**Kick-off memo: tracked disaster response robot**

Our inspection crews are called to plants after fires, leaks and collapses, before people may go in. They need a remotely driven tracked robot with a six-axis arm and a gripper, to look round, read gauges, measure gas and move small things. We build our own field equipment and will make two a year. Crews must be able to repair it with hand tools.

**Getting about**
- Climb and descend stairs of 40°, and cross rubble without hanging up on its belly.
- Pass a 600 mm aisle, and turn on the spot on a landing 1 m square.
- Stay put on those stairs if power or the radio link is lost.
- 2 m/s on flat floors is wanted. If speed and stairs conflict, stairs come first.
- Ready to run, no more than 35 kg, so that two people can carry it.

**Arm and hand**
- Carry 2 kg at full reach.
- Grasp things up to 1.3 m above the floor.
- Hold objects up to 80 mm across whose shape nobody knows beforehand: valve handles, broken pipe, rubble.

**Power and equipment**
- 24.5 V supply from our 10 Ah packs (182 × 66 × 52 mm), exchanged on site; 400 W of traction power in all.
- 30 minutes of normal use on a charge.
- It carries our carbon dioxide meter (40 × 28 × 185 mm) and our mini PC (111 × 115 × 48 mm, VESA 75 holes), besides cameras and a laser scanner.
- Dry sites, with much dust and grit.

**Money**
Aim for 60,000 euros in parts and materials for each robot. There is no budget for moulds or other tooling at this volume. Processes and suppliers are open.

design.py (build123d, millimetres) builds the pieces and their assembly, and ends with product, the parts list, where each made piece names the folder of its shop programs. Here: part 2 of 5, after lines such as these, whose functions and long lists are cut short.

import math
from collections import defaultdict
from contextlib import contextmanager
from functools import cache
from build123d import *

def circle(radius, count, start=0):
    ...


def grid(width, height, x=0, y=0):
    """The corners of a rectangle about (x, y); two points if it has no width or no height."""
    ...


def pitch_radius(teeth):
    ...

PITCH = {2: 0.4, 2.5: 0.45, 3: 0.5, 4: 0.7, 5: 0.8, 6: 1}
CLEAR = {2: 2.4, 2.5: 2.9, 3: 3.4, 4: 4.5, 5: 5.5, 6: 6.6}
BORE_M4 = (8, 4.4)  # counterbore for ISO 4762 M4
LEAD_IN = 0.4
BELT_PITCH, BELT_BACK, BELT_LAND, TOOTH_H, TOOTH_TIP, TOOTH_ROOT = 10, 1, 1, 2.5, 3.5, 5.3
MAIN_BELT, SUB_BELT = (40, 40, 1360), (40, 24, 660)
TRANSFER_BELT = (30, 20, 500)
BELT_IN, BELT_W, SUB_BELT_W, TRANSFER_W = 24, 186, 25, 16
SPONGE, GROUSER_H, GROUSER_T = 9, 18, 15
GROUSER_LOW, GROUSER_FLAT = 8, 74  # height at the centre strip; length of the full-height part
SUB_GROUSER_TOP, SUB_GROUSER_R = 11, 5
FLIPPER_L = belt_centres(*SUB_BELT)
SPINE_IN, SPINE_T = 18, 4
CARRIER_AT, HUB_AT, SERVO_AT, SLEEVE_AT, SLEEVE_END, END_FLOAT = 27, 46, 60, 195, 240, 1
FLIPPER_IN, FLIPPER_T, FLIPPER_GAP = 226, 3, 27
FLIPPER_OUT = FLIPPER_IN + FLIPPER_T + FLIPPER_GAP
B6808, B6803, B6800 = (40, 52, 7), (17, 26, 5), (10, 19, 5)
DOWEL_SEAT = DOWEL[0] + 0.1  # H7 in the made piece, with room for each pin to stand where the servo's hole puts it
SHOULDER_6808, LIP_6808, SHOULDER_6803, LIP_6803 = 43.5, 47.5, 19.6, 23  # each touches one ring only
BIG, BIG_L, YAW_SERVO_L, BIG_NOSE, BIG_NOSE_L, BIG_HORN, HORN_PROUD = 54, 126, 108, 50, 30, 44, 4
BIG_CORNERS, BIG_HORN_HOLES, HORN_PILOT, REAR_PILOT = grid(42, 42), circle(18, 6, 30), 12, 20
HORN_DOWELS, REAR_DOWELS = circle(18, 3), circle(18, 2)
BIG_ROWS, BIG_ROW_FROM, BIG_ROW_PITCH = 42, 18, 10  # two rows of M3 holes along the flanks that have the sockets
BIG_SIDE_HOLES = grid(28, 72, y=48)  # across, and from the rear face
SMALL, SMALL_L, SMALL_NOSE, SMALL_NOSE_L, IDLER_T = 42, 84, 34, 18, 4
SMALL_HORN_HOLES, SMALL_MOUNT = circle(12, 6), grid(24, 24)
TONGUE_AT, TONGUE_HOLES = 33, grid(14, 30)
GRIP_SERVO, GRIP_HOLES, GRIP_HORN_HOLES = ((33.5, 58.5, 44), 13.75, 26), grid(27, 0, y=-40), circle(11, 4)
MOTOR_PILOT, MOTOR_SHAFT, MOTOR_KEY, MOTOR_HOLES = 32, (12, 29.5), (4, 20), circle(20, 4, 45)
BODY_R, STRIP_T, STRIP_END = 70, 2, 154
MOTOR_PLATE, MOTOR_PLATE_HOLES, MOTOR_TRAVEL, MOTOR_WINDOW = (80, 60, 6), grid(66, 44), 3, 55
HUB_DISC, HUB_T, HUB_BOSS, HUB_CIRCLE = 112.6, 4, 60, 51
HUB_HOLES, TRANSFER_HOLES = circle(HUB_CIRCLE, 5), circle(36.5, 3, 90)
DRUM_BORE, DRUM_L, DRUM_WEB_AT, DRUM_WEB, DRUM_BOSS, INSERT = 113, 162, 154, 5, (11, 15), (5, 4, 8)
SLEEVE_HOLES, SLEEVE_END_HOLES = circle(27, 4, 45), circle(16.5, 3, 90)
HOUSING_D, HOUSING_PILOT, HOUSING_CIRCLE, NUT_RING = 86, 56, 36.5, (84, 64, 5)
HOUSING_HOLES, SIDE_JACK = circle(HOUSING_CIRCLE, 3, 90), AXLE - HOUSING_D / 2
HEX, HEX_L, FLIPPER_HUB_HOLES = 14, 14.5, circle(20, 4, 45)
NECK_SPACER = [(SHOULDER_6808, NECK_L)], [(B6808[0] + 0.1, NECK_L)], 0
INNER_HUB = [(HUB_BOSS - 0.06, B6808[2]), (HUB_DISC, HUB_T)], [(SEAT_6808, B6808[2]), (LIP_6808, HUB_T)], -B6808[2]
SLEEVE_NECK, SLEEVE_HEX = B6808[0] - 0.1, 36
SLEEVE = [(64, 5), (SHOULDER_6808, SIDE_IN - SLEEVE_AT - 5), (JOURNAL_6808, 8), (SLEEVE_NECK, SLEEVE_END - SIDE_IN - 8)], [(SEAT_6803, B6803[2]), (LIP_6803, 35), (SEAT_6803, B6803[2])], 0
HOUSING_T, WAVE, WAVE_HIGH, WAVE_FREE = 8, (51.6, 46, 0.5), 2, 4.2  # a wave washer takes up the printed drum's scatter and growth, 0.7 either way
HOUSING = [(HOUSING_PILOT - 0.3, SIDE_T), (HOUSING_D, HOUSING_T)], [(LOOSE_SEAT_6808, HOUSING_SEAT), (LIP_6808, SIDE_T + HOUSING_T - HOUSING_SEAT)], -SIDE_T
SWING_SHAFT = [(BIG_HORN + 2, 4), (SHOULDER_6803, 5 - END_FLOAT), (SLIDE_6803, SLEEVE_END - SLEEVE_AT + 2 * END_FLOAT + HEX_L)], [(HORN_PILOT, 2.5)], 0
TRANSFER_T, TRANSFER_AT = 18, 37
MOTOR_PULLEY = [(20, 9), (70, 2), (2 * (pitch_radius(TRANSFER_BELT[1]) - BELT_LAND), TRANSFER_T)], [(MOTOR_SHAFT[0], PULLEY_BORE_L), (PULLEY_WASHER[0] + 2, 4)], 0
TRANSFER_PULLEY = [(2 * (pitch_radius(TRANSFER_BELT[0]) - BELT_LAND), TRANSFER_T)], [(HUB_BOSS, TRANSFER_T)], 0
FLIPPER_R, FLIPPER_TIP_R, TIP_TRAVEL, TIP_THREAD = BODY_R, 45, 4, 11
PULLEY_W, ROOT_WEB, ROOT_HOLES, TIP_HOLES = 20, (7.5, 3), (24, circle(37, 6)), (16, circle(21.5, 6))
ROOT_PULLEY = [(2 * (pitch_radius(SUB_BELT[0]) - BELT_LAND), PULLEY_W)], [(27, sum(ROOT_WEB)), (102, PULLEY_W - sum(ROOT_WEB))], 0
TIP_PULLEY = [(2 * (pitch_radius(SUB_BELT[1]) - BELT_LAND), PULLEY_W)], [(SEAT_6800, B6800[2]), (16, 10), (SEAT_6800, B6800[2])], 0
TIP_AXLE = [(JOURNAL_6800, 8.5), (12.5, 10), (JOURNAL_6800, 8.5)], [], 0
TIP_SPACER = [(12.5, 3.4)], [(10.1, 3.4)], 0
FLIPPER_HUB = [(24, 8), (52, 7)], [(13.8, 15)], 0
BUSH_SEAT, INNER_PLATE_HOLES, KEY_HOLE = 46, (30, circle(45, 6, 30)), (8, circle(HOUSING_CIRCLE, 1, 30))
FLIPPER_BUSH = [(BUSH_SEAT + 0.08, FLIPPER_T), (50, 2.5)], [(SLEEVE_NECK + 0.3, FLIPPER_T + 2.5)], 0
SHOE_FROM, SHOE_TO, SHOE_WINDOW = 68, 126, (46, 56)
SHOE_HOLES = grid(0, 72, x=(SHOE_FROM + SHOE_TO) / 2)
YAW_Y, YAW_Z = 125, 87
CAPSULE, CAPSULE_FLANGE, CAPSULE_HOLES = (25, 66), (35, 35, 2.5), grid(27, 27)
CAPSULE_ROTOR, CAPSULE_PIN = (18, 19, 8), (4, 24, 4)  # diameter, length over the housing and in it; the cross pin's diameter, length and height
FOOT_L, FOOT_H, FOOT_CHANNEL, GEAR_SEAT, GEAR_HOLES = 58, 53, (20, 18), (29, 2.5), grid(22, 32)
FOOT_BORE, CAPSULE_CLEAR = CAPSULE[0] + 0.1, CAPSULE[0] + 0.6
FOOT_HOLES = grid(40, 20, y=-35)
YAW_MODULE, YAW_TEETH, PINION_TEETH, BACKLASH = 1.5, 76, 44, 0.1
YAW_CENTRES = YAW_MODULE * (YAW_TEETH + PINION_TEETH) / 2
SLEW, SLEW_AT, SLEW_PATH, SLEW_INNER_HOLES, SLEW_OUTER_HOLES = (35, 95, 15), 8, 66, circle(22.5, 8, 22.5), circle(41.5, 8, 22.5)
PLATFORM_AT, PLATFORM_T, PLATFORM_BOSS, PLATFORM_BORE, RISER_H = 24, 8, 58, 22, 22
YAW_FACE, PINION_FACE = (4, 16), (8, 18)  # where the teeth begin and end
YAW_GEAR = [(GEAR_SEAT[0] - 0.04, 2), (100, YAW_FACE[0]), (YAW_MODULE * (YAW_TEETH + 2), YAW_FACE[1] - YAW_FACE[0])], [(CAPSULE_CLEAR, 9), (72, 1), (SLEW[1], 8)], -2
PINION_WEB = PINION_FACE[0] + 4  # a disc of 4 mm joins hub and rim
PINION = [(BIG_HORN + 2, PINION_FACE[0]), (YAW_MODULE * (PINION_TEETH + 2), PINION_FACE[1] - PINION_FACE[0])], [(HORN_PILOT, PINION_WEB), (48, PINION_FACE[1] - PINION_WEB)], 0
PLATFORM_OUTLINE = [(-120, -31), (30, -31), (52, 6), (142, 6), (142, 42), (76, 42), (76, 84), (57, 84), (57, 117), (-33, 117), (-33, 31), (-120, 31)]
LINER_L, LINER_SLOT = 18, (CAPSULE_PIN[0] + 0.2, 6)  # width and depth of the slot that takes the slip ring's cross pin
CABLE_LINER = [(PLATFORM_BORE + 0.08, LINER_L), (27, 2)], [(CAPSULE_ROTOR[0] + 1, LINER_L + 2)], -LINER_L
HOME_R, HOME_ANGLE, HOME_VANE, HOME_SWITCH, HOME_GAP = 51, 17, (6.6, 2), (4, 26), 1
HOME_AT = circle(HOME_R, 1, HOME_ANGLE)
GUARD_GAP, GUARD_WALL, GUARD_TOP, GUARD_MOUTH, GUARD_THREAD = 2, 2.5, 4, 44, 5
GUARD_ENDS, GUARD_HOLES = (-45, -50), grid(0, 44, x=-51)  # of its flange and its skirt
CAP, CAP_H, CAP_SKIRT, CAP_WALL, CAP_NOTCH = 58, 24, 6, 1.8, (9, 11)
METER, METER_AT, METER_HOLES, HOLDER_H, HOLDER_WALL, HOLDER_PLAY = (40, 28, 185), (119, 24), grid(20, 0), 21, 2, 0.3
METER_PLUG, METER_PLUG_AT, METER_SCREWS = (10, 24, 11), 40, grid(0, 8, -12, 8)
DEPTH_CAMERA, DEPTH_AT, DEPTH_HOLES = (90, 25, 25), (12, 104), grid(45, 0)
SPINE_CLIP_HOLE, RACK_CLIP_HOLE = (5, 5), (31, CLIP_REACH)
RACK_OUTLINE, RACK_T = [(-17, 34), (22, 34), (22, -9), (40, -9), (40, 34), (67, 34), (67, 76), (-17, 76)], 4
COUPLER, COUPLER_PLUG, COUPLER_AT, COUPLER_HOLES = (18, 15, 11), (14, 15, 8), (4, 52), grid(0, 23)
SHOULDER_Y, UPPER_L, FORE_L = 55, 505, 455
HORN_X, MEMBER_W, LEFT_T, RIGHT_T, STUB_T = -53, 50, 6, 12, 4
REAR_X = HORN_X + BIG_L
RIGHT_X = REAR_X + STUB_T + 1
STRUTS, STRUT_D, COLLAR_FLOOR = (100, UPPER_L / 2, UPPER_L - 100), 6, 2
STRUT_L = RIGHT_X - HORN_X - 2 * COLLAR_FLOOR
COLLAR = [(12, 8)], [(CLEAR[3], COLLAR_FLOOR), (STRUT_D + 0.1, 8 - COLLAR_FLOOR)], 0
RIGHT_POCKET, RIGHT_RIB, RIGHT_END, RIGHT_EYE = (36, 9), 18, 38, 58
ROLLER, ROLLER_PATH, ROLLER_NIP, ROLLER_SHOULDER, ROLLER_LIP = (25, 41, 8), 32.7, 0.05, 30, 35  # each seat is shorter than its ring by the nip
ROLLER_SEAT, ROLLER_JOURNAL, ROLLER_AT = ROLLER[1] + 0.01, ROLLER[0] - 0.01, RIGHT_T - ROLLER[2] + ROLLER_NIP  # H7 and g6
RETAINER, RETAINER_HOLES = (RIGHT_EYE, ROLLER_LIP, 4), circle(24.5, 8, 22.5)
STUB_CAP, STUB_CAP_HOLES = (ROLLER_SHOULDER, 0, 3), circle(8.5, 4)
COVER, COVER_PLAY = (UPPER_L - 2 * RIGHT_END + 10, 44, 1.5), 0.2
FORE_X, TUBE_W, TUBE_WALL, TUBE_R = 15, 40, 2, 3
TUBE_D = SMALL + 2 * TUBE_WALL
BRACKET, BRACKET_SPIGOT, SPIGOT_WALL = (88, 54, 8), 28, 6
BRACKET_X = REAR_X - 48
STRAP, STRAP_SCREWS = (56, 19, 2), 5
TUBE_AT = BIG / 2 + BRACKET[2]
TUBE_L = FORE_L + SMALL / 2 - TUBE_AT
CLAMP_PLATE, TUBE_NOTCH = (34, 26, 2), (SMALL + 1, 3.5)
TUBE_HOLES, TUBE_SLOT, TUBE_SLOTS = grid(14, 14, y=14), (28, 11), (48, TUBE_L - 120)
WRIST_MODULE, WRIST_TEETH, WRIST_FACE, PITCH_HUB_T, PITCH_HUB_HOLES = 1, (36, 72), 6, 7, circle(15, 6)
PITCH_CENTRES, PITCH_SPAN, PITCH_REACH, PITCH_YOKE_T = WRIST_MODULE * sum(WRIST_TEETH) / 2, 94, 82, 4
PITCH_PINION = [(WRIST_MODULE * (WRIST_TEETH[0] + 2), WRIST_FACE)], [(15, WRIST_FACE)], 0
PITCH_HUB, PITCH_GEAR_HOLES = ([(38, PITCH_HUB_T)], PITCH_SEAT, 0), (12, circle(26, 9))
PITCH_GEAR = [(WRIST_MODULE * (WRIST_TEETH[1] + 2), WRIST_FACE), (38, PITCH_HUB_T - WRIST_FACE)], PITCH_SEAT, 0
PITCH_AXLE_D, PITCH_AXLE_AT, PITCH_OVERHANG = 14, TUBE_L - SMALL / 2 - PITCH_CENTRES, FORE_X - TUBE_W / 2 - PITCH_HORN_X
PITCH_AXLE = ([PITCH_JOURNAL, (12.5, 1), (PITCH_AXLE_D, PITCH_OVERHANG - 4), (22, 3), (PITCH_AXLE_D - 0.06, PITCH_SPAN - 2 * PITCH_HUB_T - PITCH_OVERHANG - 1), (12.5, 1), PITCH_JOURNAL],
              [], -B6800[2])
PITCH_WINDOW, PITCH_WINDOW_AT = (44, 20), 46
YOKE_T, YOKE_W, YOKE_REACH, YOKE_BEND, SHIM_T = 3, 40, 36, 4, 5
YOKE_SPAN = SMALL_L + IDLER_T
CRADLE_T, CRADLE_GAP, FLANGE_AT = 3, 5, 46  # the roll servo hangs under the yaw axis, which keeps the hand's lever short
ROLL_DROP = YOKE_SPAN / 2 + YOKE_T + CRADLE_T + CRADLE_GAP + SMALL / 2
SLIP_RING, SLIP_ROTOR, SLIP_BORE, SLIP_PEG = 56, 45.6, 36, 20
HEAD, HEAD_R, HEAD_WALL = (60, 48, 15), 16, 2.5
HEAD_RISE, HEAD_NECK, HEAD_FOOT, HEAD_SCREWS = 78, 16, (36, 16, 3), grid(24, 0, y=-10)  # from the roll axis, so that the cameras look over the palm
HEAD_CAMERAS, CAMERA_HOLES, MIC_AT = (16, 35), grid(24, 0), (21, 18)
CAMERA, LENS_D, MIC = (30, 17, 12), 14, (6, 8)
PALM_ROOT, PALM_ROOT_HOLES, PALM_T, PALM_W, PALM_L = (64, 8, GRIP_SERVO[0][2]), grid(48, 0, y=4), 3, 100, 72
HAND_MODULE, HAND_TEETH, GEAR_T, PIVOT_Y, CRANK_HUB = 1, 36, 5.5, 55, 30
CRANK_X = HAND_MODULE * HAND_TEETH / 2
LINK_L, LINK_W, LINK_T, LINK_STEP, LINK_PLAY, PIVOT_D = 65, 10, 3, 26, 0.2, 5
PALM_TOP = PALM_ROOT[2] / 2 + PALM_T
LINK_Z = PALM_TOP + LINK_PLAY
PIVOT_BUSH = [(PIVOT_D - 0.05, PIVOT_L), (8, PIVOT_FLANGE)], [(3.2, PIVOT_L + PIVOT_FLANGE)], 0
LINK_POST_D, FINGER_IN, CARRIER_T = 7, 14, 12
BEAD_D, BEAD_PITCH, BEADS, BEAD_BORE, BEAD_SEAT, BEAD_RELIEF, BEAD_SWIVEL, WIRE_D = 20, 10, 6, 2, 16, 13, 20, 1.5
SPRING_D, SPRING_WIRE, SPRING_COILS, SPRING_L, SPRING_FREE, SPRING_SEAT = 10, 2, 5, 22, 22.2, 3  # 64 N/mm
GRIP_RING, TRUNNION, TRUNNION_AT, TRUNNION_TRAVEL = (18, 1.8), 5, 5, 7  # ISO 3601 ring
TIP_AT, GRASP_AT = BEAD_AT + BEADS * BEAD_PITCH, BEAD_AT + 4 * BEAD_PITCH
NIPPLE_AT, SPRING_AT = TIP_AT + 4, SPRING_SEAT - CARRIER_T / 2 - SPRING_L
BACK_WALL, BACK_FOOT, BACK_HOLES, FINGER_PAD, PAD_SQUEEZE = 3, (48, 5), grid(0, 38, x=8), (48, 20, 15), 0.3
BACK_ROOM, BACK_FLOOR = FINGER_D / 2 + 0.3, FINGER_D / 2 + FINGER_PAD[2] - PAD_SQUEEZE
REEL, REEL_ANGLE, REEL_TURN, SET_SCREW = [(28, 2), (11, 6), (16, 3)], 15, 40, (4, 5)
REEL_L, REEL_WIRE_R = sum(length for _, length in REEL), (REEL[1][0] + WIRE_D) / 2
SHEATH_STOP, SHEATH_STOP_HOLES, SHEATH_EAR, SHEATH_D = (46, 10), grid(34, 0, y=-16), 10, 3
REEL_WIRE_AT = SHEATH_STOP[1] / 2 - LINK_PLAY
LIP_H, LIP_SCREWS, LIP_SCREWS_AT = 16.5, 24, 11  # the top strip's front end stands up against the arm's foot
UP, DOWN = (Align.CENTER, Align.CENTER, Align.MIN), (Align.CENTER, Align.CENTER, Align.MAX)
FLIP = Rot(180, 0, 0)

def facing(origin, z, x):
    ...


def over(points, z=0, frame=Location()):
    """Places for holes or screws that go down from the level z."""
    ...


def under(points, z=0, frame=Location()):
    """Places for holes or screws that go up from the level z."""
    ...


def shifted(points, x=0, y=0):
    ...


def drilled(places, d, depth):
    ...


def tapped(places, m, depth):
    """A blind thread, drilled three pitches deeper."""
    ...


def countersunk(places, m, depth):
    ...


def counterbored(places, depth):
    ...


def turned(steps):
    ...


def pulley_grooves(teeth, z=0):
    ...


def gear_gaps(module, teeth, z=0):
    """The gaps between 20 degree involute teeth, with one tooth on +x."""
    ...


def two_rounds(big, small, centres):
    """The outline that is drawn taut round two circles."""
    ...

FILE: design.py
def make_neck_spacer():
    with BuildPart() as spacer:
        revolve(turned(NECK_SPACER), axis=Axis.Z)
    return spacer.part


def make_inner_hub():
    with BuildPart() as hub:
        revolve(turned(INNER_HUB), axis=Axis.Z)
        countersunk(under(HUB_HOLES), 4, HUB_T)
        countersunk(over(TRANSFER_HOLES, HUB_T), 4, HUB_T)
    return hub.part


def make_drum():
    with BuildPart() as drum:
        Cylinder(pitch_radius(MAIN_BELT[0]) - BELT_LAND, DRUM_L, align=UP)
        extrude(pulley_grooves(MAIN_BELT[0]), amount=DRUM_L, mode=Mode.SUBTRACT)
        drilled([FLIP], DRUM_BORE, DRUM_WEB_AT)
        drilled([Pos(0, 0, DRUM_L)], DRUM_BORE, DRUM_L - DRUM_WEB_AT - DRUM_WEB)
        with BuildSketch(Plane.XY.offset(HUB_T)):
            with PolarLocations(HUB_CIRCLE, len(HUB_HOLES)):
                RectangleRounded(DRUM_BOSS[0] + 2, DRUM_BOSS[0], 2)
        extrude(amount=DRUM_BOSS[1])
        drilled(under(HUB_HOLES, HUB_T), INSERT[0], INSERT[2] + 3)
        drilled([Pos(0, 0, DRUM_L)], SHOULDER_6808 + 0.3, DRUM_L)
        drilled(over(SLEEVE_HOLES, DRUM_WEB_AT + DRUM_WEB), CLEAR[4], DRUM_WEB)
    return drum.part


SLEEVE_FLANGE_TAPS, SLEEVE_END_TAPS = (under(SLEEVE_HOLES), 4, SLEEVE[0][0][1]), (over(SLEEVE_END_HOLES, SLEEVE_END - SLEEVE_AT), 3, 9)
SLEEVE_PLAY, SLEEVE_FLATS = 0.06, ROOT_WEB[0] + 0.5


def sleeve_hexagon(play=0):
    """Its corners lie over the sleeve's three screws."""
    with BuildSketch() as hexagon:
        RegularPolygon((SLEEVE_HEX - play) / 2, 6, major_radius=False, rotation=30)
    return hexagon.sketch


def make_drum_sleeve():
    """Six flats on its end drive the root pulley."""
    with BuildPart() as sleeve:
        revolve(turned(SLEEVE), axis=Axis.Z)
        with BuildSketch(Plane.XY.offset(SLEEVE_END - SLEEVE_AT)):
            Circle(B6808[0])
            add(sleeve_hexagon(SLEEVE_PLAY), mode=Mode.SUBTRACT)
        extrude(amount=-SLEEVE_FLATS, mode=Mode.SUBTRACT)
        drilled(*SLEEVE_FLANGE_TAPS)
        tapped(*SLEEVE_END_TAPS)
    return sleeve.part


def make_bearing_housing():
    with BuildPart() as housing:
        revolve(turned(HOUSING), axis=Axis.Z)
        counterbored(over(HOUSING_HOLES, HOUSING_T), HOUSING_T)
    return housing.part


def make_nut_ring():
    with BuildPart() as ring:
        add(make_ring(*NUT_RING))
        drilled(under(HOUSING_HOLES), 4, NUT_RING[2])
    return ring.part


SWING_SHAFT_L, SWING_SHAFT_THREAD, SWING_SHAFT_BORE, SHAFT_HEX = sum(length for _, length in SWING_SHAFT[0]), (6, 12), (10, 46), HEX - 0.04


def make_swing_shaft():
    with BuildPart() as shaft:
        revolve(turned(SWING_SHAFT), axis=Axis.Z)
        with BuildSketch(Plane.XY.offset(SWING_SHAFT_L)):
            Circle(B6803[0])
            RegularPolygon(SHAFT_HEX / 2, 6, major_radius=False, mode=Mode.SUBTRACT)
        extrude(amount=-HEX_L, mode=Mode.SUBTRACT)
        drilled([FLIP], *SWING_SHAFT_BORE)
        drilled(under(BIG_HORN_HOLES), CLEAR[4], SWING_SHAFT[0][0][1])
        drilled(under(HORN_DOWELS), DOWEL_SEAT, SWING_SHAFT[0][0][1])
        tapped([Pos(0, 0, SWING_SHAFT_L)], *SWING_SHAFT_THREAD)
    return shaft.part


def make_motor_plate():
    with BuildPart() as plate:
        with BuildSketch():
            RectangleRounded(MOTOR_PLATE[0], MOTOR_PLATE[1], 5)
        extrude(amount=MOTOR_PLATE[2])
        drilled([FLIP], MOTOR_PILOT, MOTOR_PLATE[2])
        drilled(under(MOTOR_HOLES), CLEAR[5], MOTOR_PLATE[2])
        drilled(under(MOTOR_PLATE_HOLES), 5, MOTOR_PLATE[2])
    return plate.part


KEYWAY_TO = MOTOR_SHAFT[0] / 2 + 1.8  # DIN 6885 keyway for a 12 mm shaft

MOTOR_PULLEY_L = sum(length for _, length in MOTOR_PULLEY[0])
MOTOR_PULLEY_HOLES = over(circle(19, 6, 30), MOTOR_PULLEY_L), 12, MOTOR_PULLEY_L - MOTOR_PULLEY[0][0][1]


def make_motor_pulley():
    with BuildPart() as pulley:
        revolve(turned(MOTOR_PULLEY), axis=Axis.Z)
        extrude(pulley_grooves(TRANSFER_BELT[1], MOTOR_PULLEY_L - TRANSFER_T), amount=TRANSFER_T, mode=Mode.SUBTRACT)
        Box(KEYWAY_TO, MOTOR_KEY[0], MOTOR_PULLEY_L, align=(Align.MIN, Align.CENTER, Align.MIN), mode=Mode.SUBTRACT)
        drilled(*MOTOR_PULLEY_HOLES)
    return pulley.part


def make_transfer_pulley():
    with BuildPart() as pulley:
        revolve(turned(TRANSFER_PULLEY), axis=Axis.Z)
        extrude(pulley_grooves(TRANSFER_BELT[0]), amount=TRANSFER_T, mode=Mode.SUBTRACT)
        drilled(under(TRANSFER_HOLES), 4, TRANSFER_T)
    return pulley.part


def make_main_grouser():
    """x runs outward from the centre strip, y away from the belt."""
    with BuildPart() as grouser:
        with BuildSketch():
            Polygon((0, 0), (BELT_W, 0), (BELT_W, GROUSER_H), (BELT_W - GROUSER_FLAT, GROUSER_H), (0, GROUSER_LOW), align=None)
        extrude(amount=GROUSER_T / 2, both=True)
    return grouser.part


# Sub-track: x toward the tip, z outward


def make_sub_grouser():
    """Half of a pair: its upright face is at -x, y points away from the belt."""
    with BuildPart() as grouser:
        with BuildSketch() as side:
            with Locations((-GROUSER_T / 2, 0)):
                Polygon((0, 0), (GROUSER_T, 0), (SUB_GROUSER_TOP, GROUSER_H), (0, GROUSER_H), align=None)
            fillet(side.vertices().group_by(Axis.Y)[-1].sort_by(Axis.X)[-1], SUB_GROUSER_R)
        extrude(amount=SUB_BELT_W / 2, both=True)
    return grouser.part


def flipper_plate():
    with BuildPart() as plate:
        extrude(two_rounds(FLIPPER_R, FLIPPER_TIP_R, FLIPPER_L), amount=FLIPPER_T)
        with BuildSketch():
            with Locations((FLIPPER_L, 0)):
                SlotCenterToCenter(TIP_TRAVEL, CLEAR[5])
        extrude(amount=FLIPPER_T, mode=Mode.SUBTRACT)
        drilled(under(SHOE_HOLES), CLEAR[4], FLIPPER_T)
    return plate.part


def make_flipper_outer_plate():
    """A key reaches the bearing housing's screws through it, the root pulley and the inner plate."""
    with BuildPart() as plate:
        add(flipper_plate())
        drilled(under(FLIPPER_HUB_HOLES), CLEAR[5], FLIPPER_T)
        drilled([FLIP], CLEAR[6], FLIPPER_T)
        drilled(under(KEY_HOLE[1]), KEY_HOLE[0], FLIPPER_T)
    return plate.part


def make_flipper_inner_plate():
    with BuildPart() as plate:
        add(flipper_plate())
        drilled([FLIP], BUSH_SEAT, FLIPPER_T)
        drilled(under(INNER_PLATE_HOLES[1]), INNER_PLATE_HOLES[0], FLIPPER_T)
        with BuildSketch():
            with Locations(((SHOE_FROM + SHOE_TO) / 2 + 12, 0)):
                RectangleRounded(76, SHOE_WINDOW[1] - 2, 12)
            with Locations((FLIPPER_L, 0)):
                with PolarLocations(27, 5, -110, 275):
                    Circle(10)
        extrude(amount=FLIPPER_T, mode=Mode.SUBTRACT)
    return plate.part


SHOE_TAPS, SHOE_THREAD = under(SHOE_HOLES) + over(SHOE_HOLES, FLIPPER_GAP), 11


def make_flipper_shoe():
    """Spaces the plates and carries both runs of the belt."""
    inside = BELT_LAND + TOOTH_H + 0.2
    with BuildPart() as shoe:
        with BuildSketch() as outline:
            add(two_rounds(pitch_radius(SUB_BELT[0]) - inside, pitch_radius(SUB_BELT[1]) - inside, FLIPPER_L))
            with Locations(((SHOE_FROM + SHOE_TO) / 2, 0)):
                Rectangle(SHOE_TO - SHOE_FROM, 2 * FLIPPER_R, mode=Mode.INTERSECT)
                fillet(outline.vertices(), 5)
                RectangleRounded(*SHOE_WINDOW, 8, mode=Mode.SUBTRACT)
        extrude(amount=FLIPPER_GAP)
        drilled(under(SHOE_HOLES), 4 - PITCH[4], FLIPPER_GAP)
        drilled(SHOE_TAPS, 4, SHOE_THREAD)
    return shoe.part


def make_flipper_bush():
    with BuildPart() as bush:
        revolve(turned(FLIPPER_BUSH), axis=Axis.Z)
    return bush.part


FLIPPER_HUB_L = FLIPPER_OUT - SLEEVE_END - END_FLOAT
FLIPPER_HUB_TAPS = over(FLIPPER_HUB_HOLES, FLIPPER_HUB_L), 5, FLIPPER_HUB[0][-1][1]


def make_flipper_hub():
    with BuildPart() as hub:
        revolve(turned(FLIPPER_HUB), axis=Axis.Z)
        with BuildSketch():
            RegularPolygon(HEX / 2, 6, major_radius=False)
        extrude(amount=FLIPPER_HUB_L, mode=Mode.SUBTRACT)
        drilled(*FLIPPER_HUB_TAPS)
    return hub.part


def make_root_pulley():
    with BuildPart() as pulley:
        revolve(turned(ROOT_PULLEY), axis=Axis.Z)
        extrude(pulley_grooves(SUB_BELT[0]), amount=PULLEY_W, mode=Mode.SUBTRACT)
        with BuildSketch() as socket:
            add(sleeve_hexagon())
            fillet(socket.vertices(), 3.2)
        extrude(amount=ROOT_WEB[0], mode=Mode.SUBTRACT)
        drilled(under(ROOT_HOLES[1]), ROOT_HOLES[0], PULLEY_W)
        drilled(over(SLEEVE_END_HOLES, sum(ROOT_WEB)), CLEAR[3], ROOT_WEB[1])
    return pulley.part


def make_tip_pulley():
    with BuildPart() as pulley:
        revolve(turned(TIP_PULLEY), axis=Axis.Z)
        extrude(pulley_grooves(SUB_BELT[1]), amount=PULLEY_W, mode=Mode.SUBTRACT)
        drilled(under(TIP_HOLES[1]), TIP_HOLES[0], PULLEY_W)
    return pulley.part


def make_tip_axle():
    with BuildPart() as axle:
        revolve(turned(TIP_AXLE), axis=Axis.Z)
        drilled([FLIP], 5 - PITCH[5], FLIPPER_GAP)
        drilled([FLIP, Pos(0, 0, FLIPPER_GAP)], 5, TIP_THREAD)
    return axle.part


def make_tip_spacer():
    with BuildPart() as spacer:
        revolve(turned(TIP_SPACER), axis=Axis.Z)
    return spacer.part


# Turret


FOOT_UPPER_TAPS, FOOT_LOWER_TAPS = ([facing((s * SPINE_IN, y, z), (s, 0, 0), (0, 1, 0)) for s in (1, -1) for y, z in row] for row in (FOOT_HOLES[1::2], FOOT_HOLES[::2]))
FOOT_WALL, FOOT_BORE_DEPTH, FOOT_THREAD, GEAR_THREAD = SPINE_IN - FOOT_CHANNEL[0] / 2, FOOT_H - FOOT_CHANNEL[1] + 1, 10, 12
FOOT_LIP_TAPS = over(grid(LIP_SCREWS, 0), 0, facing((0, -FOOT_L / 2, BODY_R + LIP_SCREWS_AT - YAW_Z), (0, -1, 0), (1, 0, 0))), 4, 6.5
FOOT_CAPSULE_TAPS = under(CAPSULE_HOLES, -FOOT_H), 3, 6.5


def make_arm_foot():
    with BuildPart() as foot:
        Box(2 * SPINE_IN, FOOT_L, FOOT_H, align=DOWN)
        drilled([Location()], *GEAR_SEAT)
        drilled([Location()], FOOT_BORE, FOOT_BORE_DEPTH)
        drilled(under([(0, 0)], -FOOT_H), CAPSULE_CLEAR, FOOT_CHANNEL[1])
        with Locations((0, 0, -FOOT_H)):
            Box(FOOT_CHANNEL[0], FOOT_L, FOOT_CHANNEL[1], align=UP, mode=Mode.SUBTRACT)
        tapped(over(GEAR_HOLES), 5, GEAR_THREAD)
        tapped(FOOT_UPPER_TAPS, 5, FOOT_THREAD)
        drilled(FOOT_LOWER_TAPS, 5, FOOT_WALL)
        tapped(*FOOT_LIP_TAPS)
        tapped(*FOOT_CAPSULE_TAPS)
    return foot.part


def make_yaw_gear():
    with BuildPart() as gear:
        revolve(turned(YAW_GEAR), axis=Axis.Z)
        extrude(gear_gaps(YAW_MODULE, YAW_TEETH, YAW_FACE[0]), amount=YAW_FACE[1], mode=Mode.SUBTRACT)
        drilled(under(SLEW_OUTER_HOLES), 4, SLEW_AT)
        countersunk(over(GEAR_HOLES, SLEW_AT - 1), 5, SLEW_AT - 1)
    return gear.part


def make_yaw_pinion():
    with BuildPart() as pinion:
        revolve(turned(PINION), axis=Axis.Z)
        extrude(gear_gaps(YAW_MODULE, PINION_TEETH, PINION_FACE[0]), amount=PINION_FACE[1], mode=Mode.SUBTRACT)
        drilled(under(BIG_HORN_HOLES), CLEAR[4], PINION_WEB)
        drilled(under(HORN_DOWELS), DOWEL_SEAT, PINION_WEB)
    return pinion.part


def make_home_vane():
    """Half a ring on the yaw gear. The servo's encoder repeats every 208 degrees of the turret; the switch over the vane tells left from right."""
    with BuildPart() as vane:
        with BuildSketch():
            Circle(HOME_R + HOME_VANE[0] / 2)
            Circle(HOME_R - HOME_VANE[0] / 2, mode=Mode.SUBTRACT)
            split(bisect_by=Plane.XZ, keep=Keep.BOTTOM)
        extrude(amount=HOME_VANE[1])
    return vane.part


def make_cable_liner():
    """The slip ring's rotor floats in it, and is turned by the slot in its lower end."""
    with BuildPart() as liner:
        revolve(turned(CABLE_LINER), axis=Axis.Z)
        with Locations((0, 0, -LINER_L)):
            Box(CAPSULE_PIN[1], *LINER_SLOT, align=UP, mode=Mode.SUBTRACT)
    return liner.part


SHOULDER_HOLES = [(REAR_X - along, SHOULDER_Y + across) for across, along in BIG_SIDE_HOLES]
YAW_SERVO_HOLES, SENSOR_HOLES = shifted(BIG_CORNERS, -YAW_CENTRES), shifted(METER_HOLES, *METER_AT) + shifted(DEPTH_HOLES, *DEPTH_AT)
PLATFORM_PAD, PLATFORM_PILOT, YAW_SERVO_SEAT, RISER_BORE = 1, (SLEW[0] - 0.04, 4), BIG_NOSE + 0.1, BIG_NOSE + 0.5


def make_platform():
    with BuildPart() as platform:
        with BuildSketch() as outline:
            Polygon(*PLATFORM_OUTLINE, align=None)
            fillet(outline.vertices(), 7)
            with Locations((25, SHOULDER_Y + 8)):
                RectangleRounded(52, 52, 7, mode=Mode.SUBTRACT)
        extrude(amount=PLATFORM_T)
        Cylinder(PLATFORM_BOSS / 2, PLATFORM_PAD, align=DOWN)
        Cylinder(PLATFORM_PILOT[0] / 2, PLATFORM_PILOT[1], align=DOWN)
        chamfer(platform.edges().group_by(Axis.Z)[0], LEAD_IN)
        drilled([Pos(0, 0, PLATFORM_T)], PLATFORM_BORE, PLATFORM_T + PLATFORM_PILOT[1])
        drilled(over([(-YAW_CENTRES, 0)], PLATFORM_T), YAW_SERVO_SEAT, PLATFORM_T)
        drilled(over(SLEW_INNER_HOLES, PLATFORM_T), CLEAR[4], PLATFORM_T + PLATFORM_PAD)
        counterbored(under(SHOULDER_HOLES), PLATFORM_T)
        drilled(under(YAW_SERVO_HOLES), CLEAR[4], PLATFORM_T)
        drilled(under(SENSOR_HOLES), CLEAR[3], PLATFORM_T)
        drilled(under(HOME_AT), HOME_SWITCH[0] + 0.1, PLATFORM_T)
        tapped(under(GUARD_HOLES), 3, GUARD_THREAD)
    return platform.part


def make_harness_plate():
    """Lies on the shoulder servo, with the elbow's socket on it; its tail carries the clip beside the yaw axis."""
    with BuildPart() as plate:
        with BuildSketch() as outline:
            Polygon(*RACK_OUTLINE, align=None)
            fillet(outline.vertices(), 4)
        extrude(amount=RACK_T)
        drilled(under(SHOULDER_HOLES), CLEAR[4], RACK_T)
        drilled(under(shifted(COUPLER_HOLES, *COUPLER_AT)), 3, RACK_T)
        drilled(under([RACK_CLIP_HOLE]), 5, RACK_T)
    return plate.part


def make_pinion_guard():
    """Hangs under the platform, round the pinion, and fills both nips of the gears."""
    pinion, wheel = (YAW_MODULE * (teeth + 2) / 2 + GUARD_GAP for teeth in (PINION_TEETH, YAW_TEETH))
    with BuildPart() as guard:
        for end, depth, clear in zip(GUARD_ENDS, (GUARD_TOP, PINION_FACE[1]), (SLEW[1] / 2 + GUARD_GAP, wheel)):
            with BuildSketch():
                with Locations((-YAW_CENTRES, 0)):
                    Circle(pinion + GUARD_WALL)
                    Rectangle(YAW_CENTRES + end, 2 * (pinion + GUARD_WALL), align=(Align.MIN, Align.CENTER))
                    Circle(pinion, mode=Mode.SUBTRACT)
                Circle(clear, mode=Mode.SUBTRACT)
            extrude(amount=-depth)
        with Locations((0, 0, -GUARD_TOP)):
            Box(2 * YAW_CENTRES, GUARD_MOUTH, PINION_FACE[1], align=DOWN, mode=Mode.SUBTRACT)
        drilled(over(GUARD_HOLES), CLEAR[3], GUARD_TOP)
    return guard.part


def make_servo_riser():
    with BuildPart() as riser:
        with BuildSketch():
            RectangleRounded(CAP, CAP, 5)
        extrude(amount=RISER_H)
        drilled([FLIP], RISER_BORE, RISER_H)
        drilled(under(BIG_CORNERS), CLEAR[4], RISER_H)
    return riser.part


def make_servo_cap():
    """Covers the angled plug on the servo's rear; the lead leaves by a notch."""
    with BuildPart() as cap:
        with BuildSketch(Plane.XY.offset(-CAP_SKIRT)):
            RectangleRounded(CAP, CAP, 4)
        extrude(amount=CAP_SKIRT + CAP_H)
        fillet(cap.edges().group_by(Axis.Z)[-1], 2)
        with BuildSketch(Plane.XY.offset(-CAP_SKIRT)):
            RectangleRounded(CAP - 2 * CAP_WALL, CAP - 2 * CAP_WALL, 2)
        extrude(amount=CAP_SKIRT + CAP_H - 2 * CAP_WALL, mode=Mode.SUBTRACT)
        with BuildSketch(Plane.YZ):
            with Locations((0, -CAP_SKIRT)):
                SlotOverall(2 * (CAP_SKIRT + CAP_NOTCH[1]), CAP_NOTCH[0], rotation=90)
        extrude(amount=-CAP / 2, mode=Mode.SUBTRACT)
        with Locations(*BIG_CORNERS[::3]):
            Box(13, 13, CAP_H - CAP_WALL, align=UP)
        drilled(over(BIG_CORNERS[::3], CAP_H), CLEAR[4], CAP_H)
        drilled(over(BIG_CORNERS[::3], CAP_H), BORE_M4[0], CAP_H - 4)
    return cap.part


METER_FACE = facing((0, -METER[1] / 2, 0), (0, -1, 0), (1, 0, 0))
HOLDER_SCREWS = over(METER_SCREWS, HOLDER_WALL + HOLDER_PLAY, Pos(0, 0, HOLDER_WALL) * METER_FACE)


def make_meter_holder():
    """Two screws draw the meter against the rear wall."""
    with BuildPart() as holder:
        with BuildSketch():
            RectangleRounded(METER[0] + 2 * (HOLDER_WALL + HOLDER_PLAY), METER[1] + 2 * (HOLDER_WALL + HOLDER_PLAY), 6)
        extrude(amount=HOLDER_H)
        with BuildSketch(Plane.XY.offset(HOLDER_WALL)):
            with Locations((0, HOLDER_PLAY)):
                RectangleRounded(METER[0] + 2 * HOLDER_PLAY, METER[1] + 2 * HOLDER_PLAY, 4)
        extrude(amount=HOLDER_H, mode=Mode.SUBTRACT)
        drilled(under(METER_HOLES), CLEAR[3], HOLDER_WALL)
        drilled(HOLDER_SCREWS, CLEAR[3], HOLDER_WALL + HOLDER_PLAY)
    return holder.part



MEMBER_ENDS = [(0, 0), (UPPER_L, 0)]
STRUT_HOLES = [(x, 0) for x in STRUTS]
MEMBER_HORN_HOLES = [(x + u, v) for x, _ in MEMBER_ENDS for v, u in BIG_HORN_HOLES]
MEMBER_DOWELS = [(x + u, -v) for x, _ in MEMBER_ENDS for v, u in HORN_DOWELS]


def make_left_member():
    with BuildPart() as member:
        with BuildSketch():
            SlotCenterPoint((UPPER_L / 2, 0), (0, 0), MEMBER_W)
        extrude(amount=LEFT_T)
        drilled(under(MEMBER_ENDS), HORN_PILOT, LEFT_T)
        drilled(under(MEMBER_HORN_HOLES), CLEAR[4], LEFT_T)
        drilled(under(MEMBER_DOWELS), DOWEL_SEAT, LEFT_T)
        countersunk(over(STRUT_HOLES, LEFT_T), 3, LEFT_T)
    return member.part


RETAINER_SCREWS = [place for x, _ in MEMBER_ENDS for place in under(shifted(RETAINER_HOLES, x))]


def make_right_member():
    """Its pockets face the arm's middle, at z = 0; the bearings go in from outside."""
    ribs = [RIGHT_END - RIGHT_RIB / 2, *STRUTS, UPPER_L - RIGHT_END + RIGHT_RIB / 2]
    with BuildPart() as member:
        with BuildSketch() as outline:
            SlotCenterPoint((UPPER_L / 2, 0), (0, 0), MEMBER_W)
            with Locations(*MEMBER_ENDS):
                Circle(RIGHT_EYE / 2)
            fillet([v for v in outline.vertices() if abs(v.Y) > 1], 20)
        extrude(amount=RIGHT_T)
        with BuildSketch():
            for a, b in zip(ribs, ribs[1:]):
                with Locations(((a + b) / 2, 0)):
                    RectangleRounded(b - a - RIGHT_RIB, RIGHT_POCKET[0], 7)
        extrude(amount=RIGHT_POCKET[1], mode=Mode.SUBTRACT)
        with BuildSketch():
            with Locations((UPPER_L / 2, 0)):
                RectangleRounded(COVER[0], COVER[1], 7)
        extrude(amount=COVER[2], mode=Mode.SUBTRACT)
        drilled(over(MEMBER_ENDS, RIGHT_T), ROLLER_SEAT, RIGHT_T - ROLLER_AT)
        with Locations(*over(MEMBER_ENDS, RIGHT_T)):
            Cone(ROLLER_SEAT / 2, ROLLER_SEAT / 2 + LEAD_IN, LEAD_IN, align=DOWN, mode=Mode.SUBTRACT)
        drilled(under(MEMBER_ENDS), ROLLER_LIP, RIGHT_T)
        countersunk(RETAINER_SCREWS, 3, RIGHT_T)
        drilled(under(STRUT_HOLES), CLEAR[3], RIGHT_T)
    return member.part


def make_bearing_retainer():
    """Presses the split outer ring onto the lip in the right member."""
    with BuildPart() as retainer:
        add(make_ring(*RETAINER))
        drilled(under(RETAINER_HOLES), 3, RETAINER[2])
    return retainer.part


def make_member_cover():
    """Glued into the right member's rebate, it closes the pockets into a box that resists twist."""
    with BuildPart() as cover:
        with BuildSketch():
            with Locations((UPPER_L / 2, 0)):
                RectangleRounded(COVER[0] - COVER_PLAY, COVER[1] - COVER_PLAY, 7)
        extrude(amount=COVER[2])
        drilled(under(STRUT_HOLES), CLEAR[3], COVER[2])
    return cover.part


STRUT_TAPS = [FLIP, Pos(0, 0, STRUT_L)], 3, 9


def make_strut():
    with BuildPart() as strut:
        Cylinder(STRUT_D / 2, STRUT_L, align=UP)
        tapped(*STRUT_TAPS)
    return strut.part


def make_strut_collar():
    with BuildPart() as collar:
        revolve(turned(COLLAR), axis=Axis.Z)
    return collar.part


STUB_BORE, STUB_L = 9, RIGHT_X + RIGHT_T - REAR_X
STUB_SHOULDER_AT, STUB_TAPS = RIGHT_X + ROLLER_AT - REAR_X, (over(STUB_CAP_HOLES, STUB_L), 3, 8)


def make_idler_stub():
    with BuildPart() as stub:
        with BuildSketch():
            RectangleRounded(BIG, BIG, 6)
        extrude(amount=STUB_T)
        Cylinder(ROLLER_SHOULDER / 2, STUB_SHOULDER_AT, align=UP)
        Cylinder(ROLLER_JOURNAL / 2, STUB_L, align=UP)
        chamfer(stub.edges().group_by(Axis.Z)[-1], LEAD_IN)
        drilled([FLIP], STUB_BORE, STUB_L)
        countersunk(over(BIG_CORNERS, STUB_T), 4, STUB_T)
        tapped(*STUB_TAPS)
    return stub.part


def make_stub_cap():
    """Presses the inner ring onto the stub's shoulder."""
    with BuildPart() as cap:
        add(make_ring(*STUB_CAP))
        countersunk(over(STUB_CAP_HOLES, STUB_CAP[2]), 3, STUB_CAP[2])
    return cap.part


def tube_screws(half_depth):
    return [facing((x, s * half_depth, z), (0, s, 0), (1, 0, 0)) for s in (1, -1) for x, z in TUBE_HOLES]


SPIGOT = TUBE_W - 2 * TUBE_WALL - 0.3, SMALL - 0.3  # leaves a glue line
BRACKET_HOLES = [(REAR_X - along - FORE_X, across) for across, along in BIG_SIDE_HOLES]
STRAP_SERVO_HOLES = [((k - STRAP_SCREWS // 2) * BIG_ROW_PITCH, BIG_ROWS / 2 - TUBE_AT) for k in range(STRAP_SCREWS)]
STRAP_BRACKET_HOLES = grid(3 * BIG_ROW_PITCH, 0, y=-BRACKET[2] / 2)
STRAP_FACE = facing((0, -BIG / 2, 0), (0, -1, 0), (1, 0, 0))
STRAP_TAPS = over(STRAP_BRACKET_HOLES, 0, STRAP_FACE), 3, 5


def make_elbow_bracket():
    """Its spigot stands on z = 0 and goes into the forearm."""
    width, depth = SPIGOT
    with BuildPart() as bracket:
        with BuildSketch():
            with Locations((BRACKET_X - FORE_X, 0)):
                RectangleRounded(BRACKET[0], BRACKET[1], 4)
        extrude(amount=-BRACKET[2])
        with BuildSketch():
            RectangleRounded(width, depth, 2)
        extrude(amount=BRACKET_SPIGOT)
        chamfer(bracket.edges().group_by(Axis.Z)[-1], LEAD_IN)
        with BuildSketch():
            RectangleRounded(width - SPIGOT_WALL, depth - 2 * SPIGOT_WALL, 5.5)
        extrude(amount=BRACKET_SPIGOT, mode=Mode.SUBTRACT)
        drilled(over(BRACKET_HOLES), CLEAR[4], BRACKET[2])
        drilled(tube_screws(depth / 2), 4, SPIGOT_WALL + 1)
        tapped(*STRAP_TAPS)
    return bracket.part


def make_elbow_strap():
    """Ties the bracket's edge to the row of holes in the servo's flank."""
    with BuildPart() as strap:
        with BuildSketch():
            RectangleRounded(STRAP[0], STRAP[1], 3, align=(Align.CENTER, Align.MAX))
        extrude(amount=STRAP[2])
        drilled(under(STRAP_SERVO_HOLES + STRAP_BRACKET_HOLES), CLEAR[3], STRAP[2])
    return strap.part


CLAMP_HOLES = shifted(TUBE_HOLES, y=-BRACKET_SPIGOT / 2)


def make_clamp_plate():
    """Spreads the screws' pressure over the forearm's wall."""
    with BuildPart() as plate:
        with BuildSketch():
            RectangleRounded(CLAMP_PLATE[0], CLAMP_PLATE[1], 3)
        extrude(amount=CLAMP_PLATE[2])
        drilled(under(CLAMP_HOLES), CLEAR[4], CLAMP_PLATE[2])
    return plate.part


def tongue_screws():
    return [facing((x, s * TUBE_D / 2, TUBE_L - SMALL / 2 + z), (0, s, 0), (1, 0, 0)) for s in (1, -1) for x, z in TONGUE_HOLES]


PITCH_AXLE_BORE = [facing((TUBE_W / 2, 0, PITCH_AXLE_AT), (1, 0, 0), (0, 1, 0))]


def make_forearm():
    """A rectangular tube; its side walls are cut back at the tip, and the wrist servo lies between the tongues that are left."""
    with BuildPart() as tube:
        with BuildSketch():
            RectangleRounded(TUBE_W, TUBE_D, TUBE_R)
            RectangleRounded(TUBE_W - 2 * TUBE_WALL, SMALL, TUBE_R - TUBE_WALL, mode=Mode.SUBTRACT)
        extrude(amount=TUBE_L)
        with BuildSketch(Plane.YZ):
            with Locations((0, TUBE_L)):
                RectangleRounded(SMALL, 2 * TUBE_NOTCH[0], TUBE_NOTCH[1])
            with Locations(*[(0, z) for z in TUBE_SLOTS]):
                SlotOverall(*TUBE_SLOT, rotation=90)
        extrude(amount=TUBE_W, both=True, mode=Mode.SUBTRACT)
        drilled(tube_screws(TUBE_D / 2), CLEAR[4], TUBE_WALL)
        drilled(tongue_screws(), CLEAR[3], TUBE_WALL)
        drilled(PITCH_AXLE_BORE, PITCH_AXLE_D, TUBE_W)
    return tube.part

def make_pitch_axle():
    """Bonded through the forearm, up to its flange."""
    with BuildPart() as axle:
        revolve(turned(PITCH_AXLE), axis=Axis.Z)
    return axle.part


def make_pitch_pinion():
    with BuildPart() as pinion:
        revolve(turned(PITCH_PINION), axis=Axis.Z)
        extrude(gear_gaps(WRIST_MODULE, WRIST_TEETH[0]), amount=WRIST_FACE, mode=Mode.SUBTRACT)
        countersunk(over(SMALL_HORN_HOLES, WRIST_FACE), 3, WRIST_FACE)
    return pinion.part


PITCH_HUB_TAPS = over(PITCH_HUB_HOLES, PITCH_HUB_T), 3, PITCH_HUB_T


def make_pitch_gear():
    """Carries the pitch yoke's left cheek on a bearing."""
    with BuildPart() as gear:
        revolve(turned(PITCH_GEAR), axis=Axis.Z)
        extrude(gear_gaps(WRIST_MODULE, WRIST_TEETH[1]), amount=WRIST_FACE, mode=Mode.SUBTRACT)
        drilled(under(PITCH_GEAR_HOLES[1]), PITCH_GEAR_HOLES[0], WRIST_FACE)
        drilled(*PITCH_HUB_TAPS)
    return gear.part


def make_pitch_hub():
    """Carries the right cheek."""
    with BuildPart() as hub:
        revolve(turned(PITCH_HUB), axis=Axis.Z)
        drilled(*PITCH_HUB_TAPS)
    return hub.part


def cheek_screws(outside, holes):
    """Into both cheeks of a yoke of that width; the holes have their first coordinate along the cheek."""
    return [place for s in (1, -1) for place in over(holes, 0, facing((s * outside / 2, 0, 0), (s, 0, 0), (0, 0, 1)))]


def yoke(span, reach, thickness):
    """A bent strip that turns about x; its base lies toward +z."""
    with BuildPart() as strip:
        for grow, mode in ((thickness, Mode.ADD), (0, Mode.SUBTRACT)):
            with BuildSketch(Plane.XZ):
                RectangleRounded(span + 2 * grow, 2 * (reach + grow), YOKE_BEND + grow)
            extrude(amount=YOKE_W / 2, both=True, mode=mode)
        with BuildSketch(Plane.YZ):
            SlotCenterPoint((0, reach), (0, 0), YOKE_W)
        extrude(amount=span, both=True, mode=Mode.INTERSECT)
    return strip.part


PITCH_YOKE_SCREWS, YOKE_SCREWS = cheek_screws(PITCH_SPAN + 2 * PITCH_YOKE_T, PITCH_HUB_HOLES), cheek_screws(YOKE_SPAN + 2 * YOKE_T, SMALL_HORN_HOLES)
YOKE_HEAD_TAPS = over([(ROLL_DROP - HEAD_RISE - up, across) for across, up in HEAD_SCREWS], YOKE_REACH + YOKE_T), 3, YOKE_T


def make_pitch_yoke():
    """Reaches round the pitch servo."""
    with BuildPart() as frame:
        add(yoke(PITCH_SPAN, PITCH_REACH, PITCH_YOKE_T))
        with BuildSketch(Plane.YZ):
            with Locations((0, PITCH_WINDOW_AT)):
                SlotOverall(*PITCH_WINDOW, rotation=90)
        extrude(amount=PITCH_SPAN, both=True, mode=Mode.SUBTRACT)
        drilled(PITCH_YOKE_SCREWS, CLEAR[3], PITCH_YOKE_T)
        drilled(under(SMALL_MOUNT, PITCH_REACH), CLEAR[3], PITCH_YOKE_T)
    return frame.part


def make_wrist_yoke():
    """On the yaw servo's horn, at +x, and its idler; the sensor head stands on its base."""
    with BuildPart() as frame:
        add(yoke(YOKE_SPAN, YOKE_REACH, YOKE_T))
        drilled(YOKE_SCREWS, CLEAR[3], YOKE_T)
        drilled(*YOKE_HEAD_TAPS)
    return frame.part


CRADLE_HORN_HOLES = [(v, u) for u, v in SMALL_HORN_HOLES]
CRADLE_HOLES = [(across, TONGUE_AT + FLANGE_AT - SMALL_L + ahead) for ahead, across in TONGUE_HOLES]
CRADLE_SCREWS = [facing((s * (SMALL / 2 + CRADLE_T), y, z), (s, 0, 0), (0, 1, 0)) for s in (1, -1) for z, y in CRADLE_HOLES]


def make_roll_cradle():
    """A channel about the roll axis, y; its base lies toward +z, and shares the yoke's screws in the yaw servo's horn."""
    with BuildPart() as cradle:
        for grow, mode in ((CRADLE_T, Mode.ADD), (0, Mode.SUBTRACT)):
            with BuildSketch(Plane.XZ):
                RectangleRounded(SMALL + 2 * grow, SMALL + 2 * (CRADLE_GAP + grow), YOKE_BEND + grow)
            extrude(amount=YOKE_W / 2, both=True, mode=mode)
        split(bisect_by=Plane.XY.offset(-SMALL / 2))
        drilled(under(CRADLE_HORN_HOLES, SMALL / 2 + CRADLE_GAP), CLEAR[3], CRADLE_T)
        drilled(CRADLE_SCREWS, CLEAR[3], CRADLE_T)
    return cradle.part


def make_wrist_shim():
    with BuildPart() as shim:
        with BuildSketch():
            RectangleRounded(SMALL, SMALL, 3)
        extrude(amount=SHIM_T)
        drilled(under(SMALL_MOUNT), CLEAR[3], SHIM_T)
    return shim.part


HEAD_FRONT = facing((0, 0, 0), (0, 1, 0), (-1, 0, 0))
HEAD_FOOT_SCREWS = over(HEAD_SCREWS, HEAD_FOOT[2] - HEAD_NECK - HEAD[2], HEAD_FRONT)


def make_sensor_head():
    """A hood that is open at the back, with a neck and a foot; its face is y = 0."""
    with BuildPart() as head:
        for wall, mode in ((0, Mode.ADD), (HEAD_WALL, Mode.SUBTRACT)):
            with BuildSketch(Plane.XZ.offset(wall)) as arch:
                with Locations((0, HEAD[1] / 2)):
                    Rectangle(HEAD[0] - 2 * wall, HEAD[1] - 2 * wall)
                fillet(arch.vertices().group_by(Axis.Y)[-1], HEAD_R - wall)
            extrude(amount=HEAD[2], mode=mode)
        with BuildSketch(Plane.YZ):
            back, sole = -HEAD[2] - HEAD_NECK, -HEAD[2] - HEAD_NECK + HEAD_FOOT[2]
            Polygon((0, 0), (0, HEAD_WALL), (back, HEAD_WALL), (back, -HEAD_FOOT[1]), (sole, -HEAD_FOOT[1]), (sole, -4), align=None)
        extrude(amount=HEAD_FOOT[0] / 2, both=True)
        drilled(HEAD_FOOT_SCREWS, CLEAR[3], HEAD_FOOT[2])
        for z in HEAD_CAMERAS:
            drilled(over([(0, z)], 0, HEAD_FRONT), LENS_D + 0.6, HEAD_WALL)
            drilled(over(shifted(CAMERA_HOLES, y=z), 0, HEAD_FRONT), CLEAR[2], HEAD_WALL)
        drilled(over([MIC_AT], 0, HEAD_FRONT), MIC[0] + 0.2, HEAD_WALL)
    return head.part


# Hand: y forward, z up

PALM_BACK = facing((0, PALM_ROOT[1], 0), (0, 1, 0), (-1, 0, 0))


PALM_ROOT_SCREWS = over(SMALL_HORN_HOLES + [(SLIP_PEG, 0)], 0, PALM_BACK), CLEAR[3], PALM_ROOT[1]
PALM_ROOT_TAPS = over(PALM_ROOT_HOLES, PALM_ROOT[2] / 2) + under(PALM_ROOT_HOLES, -PALM_ROOT[2] / 2), 3, 7


def make_palm_root():
    with BuildPart() as root:
        Box(*PALM_ROOT, align=(Align.CENTER, Align.MIN, Align.CENTER))
        drilled(*PALM_ROOT_SCREWS)
        tapped(*PALM_ROOT_TAPS)
    return root.part


PALM_TAPPED_HOLES = [(CRANK_X, PIVOT_Y)] + grid(2 * (CRANK_X + LINK_STEP), 0, y=PIVOT_Y)  # for the pivots
PALM_SERVO_HOLES = [p for s in (1, -1) for p in shifted(GRIP_HOLES, s * CRANK_X, PIVOT_Y)]
PALM_STOP_SCREWS = under(SHEATH_STOP_HOLES, 0, Pos(-CRANK_X, PIVOT_Y) * Rot(0, 0, REEL_ANGLE))


def make_palm_plate():
    """The upper one passes the grip servo's horn; the lower one, turned over, that of the reel."""
    with BuildPart() as plate:
        with BuildSketch() as outline:
            half = [(PALM_ROOT[0] / 2 + 4, 0), (PALM_ROOT[0] / 2 + 4, 29), (PALM_W / 2, PIVOT_Y - 8), (PALM_W / 2, PIVOT_Y + 6), (PALM_ROOT[0] / 2, PALM_L)]
            Polygon(*half, *[(-x, y) for x, y in half[::-1]], align=None)
            fillet(outline.vertices(), 3)
        extrude(amount=PALM_T)
        drilled(under([(-CRANK_X, PIVOT_Y)]), GRIP_SERVO[2] + 0.5, PALM_T)
        drilled(under(PALM_ROOT_HOLES), CLEAR[3], PALM_T)
        drilled(under(PALM_SERVO_HOLES), CLEAR[2.5], PALM_T)
        drilled(under(PALM_TAPPED_HOLES), 3, PALM_T)
        countersunk(PALM_STOP_SCREWS, 3, PALM_T)
    return plate.part


GEAR_CLOCK = 90 / HAND_TEETH  # a quarter pitch, so that like gears mesh on mirrored cranks
FINGER_GEAR = [(HAND_MODULE * (HAND_TEETH + 2), GEAR_T)], [(9, GEAR_T)], 0
FINGER_GEAR_SCREWS, LINK_ENDS = (under(GRIP_HORN_HOLES, 0, Rot(0, 0, -GEAR_CLOCK)), CLEAR[2.5], GEAR_T), [(0, 0), (LINK_L, 0)]


def make_finger_gear():
    with BuildPart() as gear:
        revolve(turned(FINGER_GEAR), axis=Axis.Z)
        extrude(gear_gaps(HAND_MODULE, HAND_TEETH), amount=GEAR_T, mode=Mode.SUBTRACT)
        drilled(*FINGER_GEAR_SCREWS)
    return gear.part


def make_crank():
    """Two holes pass the screws to the horn; two are tapped for the gear."""
    with BuildPart() as crank:
        with BuildSketch() as outline:
            SlotCenterPoint((LINK_L / 2, 0), (0, 0), LINK_W)
            Circle(CRANK_HUB / 2)
            fillet([v for v in outline.vertices() if 0 < v.X < LINK_L / 2 and abs(v.Y) > 1], 4)
        extrude(amount=LINK_T)
        drilled(under(LINK_ENDS), PIVOT_D, LINK_T)
        drilled(under(GRIP_HORN_HOLES[::2]), CLEAR[2.5], LINK_T)
        drilled(under(GRIP_HORN_HOLES[1::2]), 2.5, LINK_T)
    return crank.part


def make_finger_link():
    with BuildPart() as link:
        with BuildSketch():
            SlotCenterPoint((LINK_L / 2, 0), (0, 0), LINK_W)
        extrude(amount=LINK_T)
        drilled(under(LINK_ENDS), PIVOT_D, LINK_T)
        drilled(under([(LINK_L / 2, 0)]), CLEAR[3], LINK_T)
    return link.part


LINK_POST_TAPS = [Pos(0, 0, LINK_Z), Pos(0, 0, -LINK_Z) * FLIP], 3, 7


def make_link_post():
    with BuildPart() as post:
        Cylinder(LINK_POST_D / 2, 2 * LINK_Z)
        tapped(*LINK_POST_TAPS)
    return post.part


def make_pivot_bush():
    with BuildPart() as bush:
        revolve(turned(PIVOT_BUSH), axis=Axis.Z)
    return bush.part


FINGER_ROOT = facing((-FINGER_IN, 0, 0), (0, 1, 0), (1, 0, 0))
BACK_TAPS = over(BACK_HOLES, CARRIER_T / 2, FINGER_ROOT), 3, 7
FINGER_TAPS, BEAD_SEAT_DEPTH = (over(grid(LINK_STEP, 0, x=LINK_STEP / 2), PALM_TOP) + under(grid(LINK_STEP, 0, x=LINK_STEP / 2), -PALM_TOP), 3, 7), 4.5


def make_finger_carrier():
    """The crank's pivot is the z axis, the link's lies outward along x."""
    with BuildPart() as carrier:
        with BuildSketch(Plane.XZ):
            with Locations((-FINGER_IN - BEAD_D / 2, 0)):
                RectangleRounded(BEAD_D / 2 + FINGER_IN + LINK_STEP + 6, 2 * PALM_TOP, 2, align=(Align.MIN, Align.CENTER))
            with Locations((LINK_STEP / 2 - 1, 0)):
                RectangleRounded(LINK_STEP + 2, 2 * PALM_TOP - 20, 4.5, mode=Mode.SUBTRACT)
        extrude(amount=CARRIER_T / 2, both=True)
        drilled(over([(0, 0)], CARRIER_T / 2, FINGER_ROOT), BEAD_BORE, CARRIER_T)
        drilled(over([(0, 0)], CARRIER_T / 2, FINGER_ROOT), BEAD_SEAT, BEAD_SEAT_DEPTH)
        drilled(under([(0, 0)], -CARRIER_T / 2, FINGER_ROOT), SPRING_D + 0.5, SPRING_SEAT)
        tapped(*FINGER_TAPS)
        tapped(*BACK_TAPS)
    return carrier.part


def make_finger_back():
    """A bow behind the beads. It touches only the fingertip, whose trunnions turn in its fork and slide back as the chain curls."""
    pin, slot, outside = TIP_AT + TRUNNION_AT - CARRIER_T / 2, TRUNNION / 2 + 0.3, BACK_FLOOR + BACK_WALL
    knee, top = BACK_FOOT[1] + FINGER_PAD[0] + 3, pin + slot + BACK_WALL
    with BuildPart() as back:
        with BuildSketch(Plane.XZ):
            Polygon((slot, 0), (outside, 0), (outside, knee), (BACK_ROOM + BACK_WALL, top), (-slot - BACK_WALL, top), (-slot - BACK_WALL, pin - TRUNNION_TRAVEL),
                    (slot, pin - TRUNNION_TRAVEL), align=None)
            with Locations((0, pin - TRUNNION_TRAVEL / 2 + 0.5)):
                SlotCenterToCenter(TRUNNION_TRAVEL + 1, 2 * slot, rotation=90, mode=Mode.SUBTRACT)
        extrude(amount=BACK_ROOM + BACK_WALL, both=True)
        with BuildSketch():
            with Locations((slot, 0)):
                RectangleRounded(outside - slot, BACK_FOOT[0], 3, align=(Align.MIN, Align.CENTER))
        extrude(amount=BACK_FOOT[1])
        with BuildSketch(Plane.XZ):
            Polygon((-BACK_ROOM, 0), (BACK_FLOOR, 0), (BACK_FLOOR, knee - 1), (BACK_ROOM, top - 1), (BACK_ROOM, top), (-BACK_ROOM, top), align=None)
        extrude(amount=BACK_ROOM, both=True, mode=Mode.SUBTRACT)
        drilled(under(BACK_HOLES), CLEAR[3], BACK_FOOT[1])
    return back.part


def make_finger_pad():
    """Soft open-cell foam, which pushes the slack chain straight again."""
    with BuildPart() as pad:
        with BuildSketch():
            RectangleRounded(FINGER_PAD[0], FINGER_PAD[1], 2)
        extrude(amount=FINGER_PAD[2])
    return pad.part


def bead_bore():
    """The wire's bore flares toward the dome, so that the bead can swivel; a groove takes the grip ring."""
    Cylinder(BEAD_BORE / 2, 2 * BEAD_D, mode=Mode.SUBTRACT)
    Cone((BEAD_BORE + BEAD_D * math.tan(math.radians(BEAD_SWIVEL))) / 2, BEAD_BORE / 2, BEAD_D / 2, align=DOWN, mode=Mode.SUBTRACT)
    Torus(sum(GRIP_RING) / 2, GRIP_RING[1] / 2, mode=Mode.SUBTRACT)


def make_bead():
    """Domed behind and hollow in front. The hollow bears near its rim only, so that a pull on the wire wedges each bead on the next."""
    with BuildPart() as bead:
        Sphere(BEAD_D / 2)
        with Locations((0, 0, BEAD_PITCH)):
            Sphere(BEAD_D / 2, mode=Mode.SUBTRACT)
        split(bisect_by=Plane.XY.offset(BEAD_PITCH / 2 - 0.8), keep=Keep.BOTTOM)
        drilled(under([(0, 0)], -0.5), BEAD_RELIEF, BEAD_PITCH)
        bead_bore()
    return bead.part


def make_fingertip():
    with BuildPart() as tip:
        with BuildSketch(Plane.XZ):
            SlotCenterPoint((0, 4), (0, 0), BEAD_D)
            split(bisect_by=Plane.YZ)
        revolve(axis=Axis.Z)
        with Locations((0, 0, TRUNNION_AT)):
            Cylinder(TRUNNION / 2, 2 * (BACK_ROOM + BACK_WALL), rotation=(90, 0, 0))
        bead_bore()
        drilled(under([(0, 0)], NIPPLE_AT - TIP_AT), 4.5, BEAD_D)
    return tip.part


def make_finger_spring():
    with BuildPart() as spring:
        Cylinder(SPRING_D / 2, SPRING_L, align=UP)
        drilled([FLIP], SPRING_D - 2 * SPRING_WIRE, SPRING_L)
    return spring.part


REEL_CROSS_HOLE = [facing((REEL[1][0] / 2, 0, REEL_WIRE_AT), (1, 0, 0), (0, 1, 0))], BEAD_BORE, REEL[1][0]
REEL_TAP, REEL_ANVIL = ([Pos(0, 0, REEL_L)], SET_SCREW[0], SET_SCREW[1] + 0.6), REEL_L - REEL_WIRE_AT + BEAD_BORE / 2
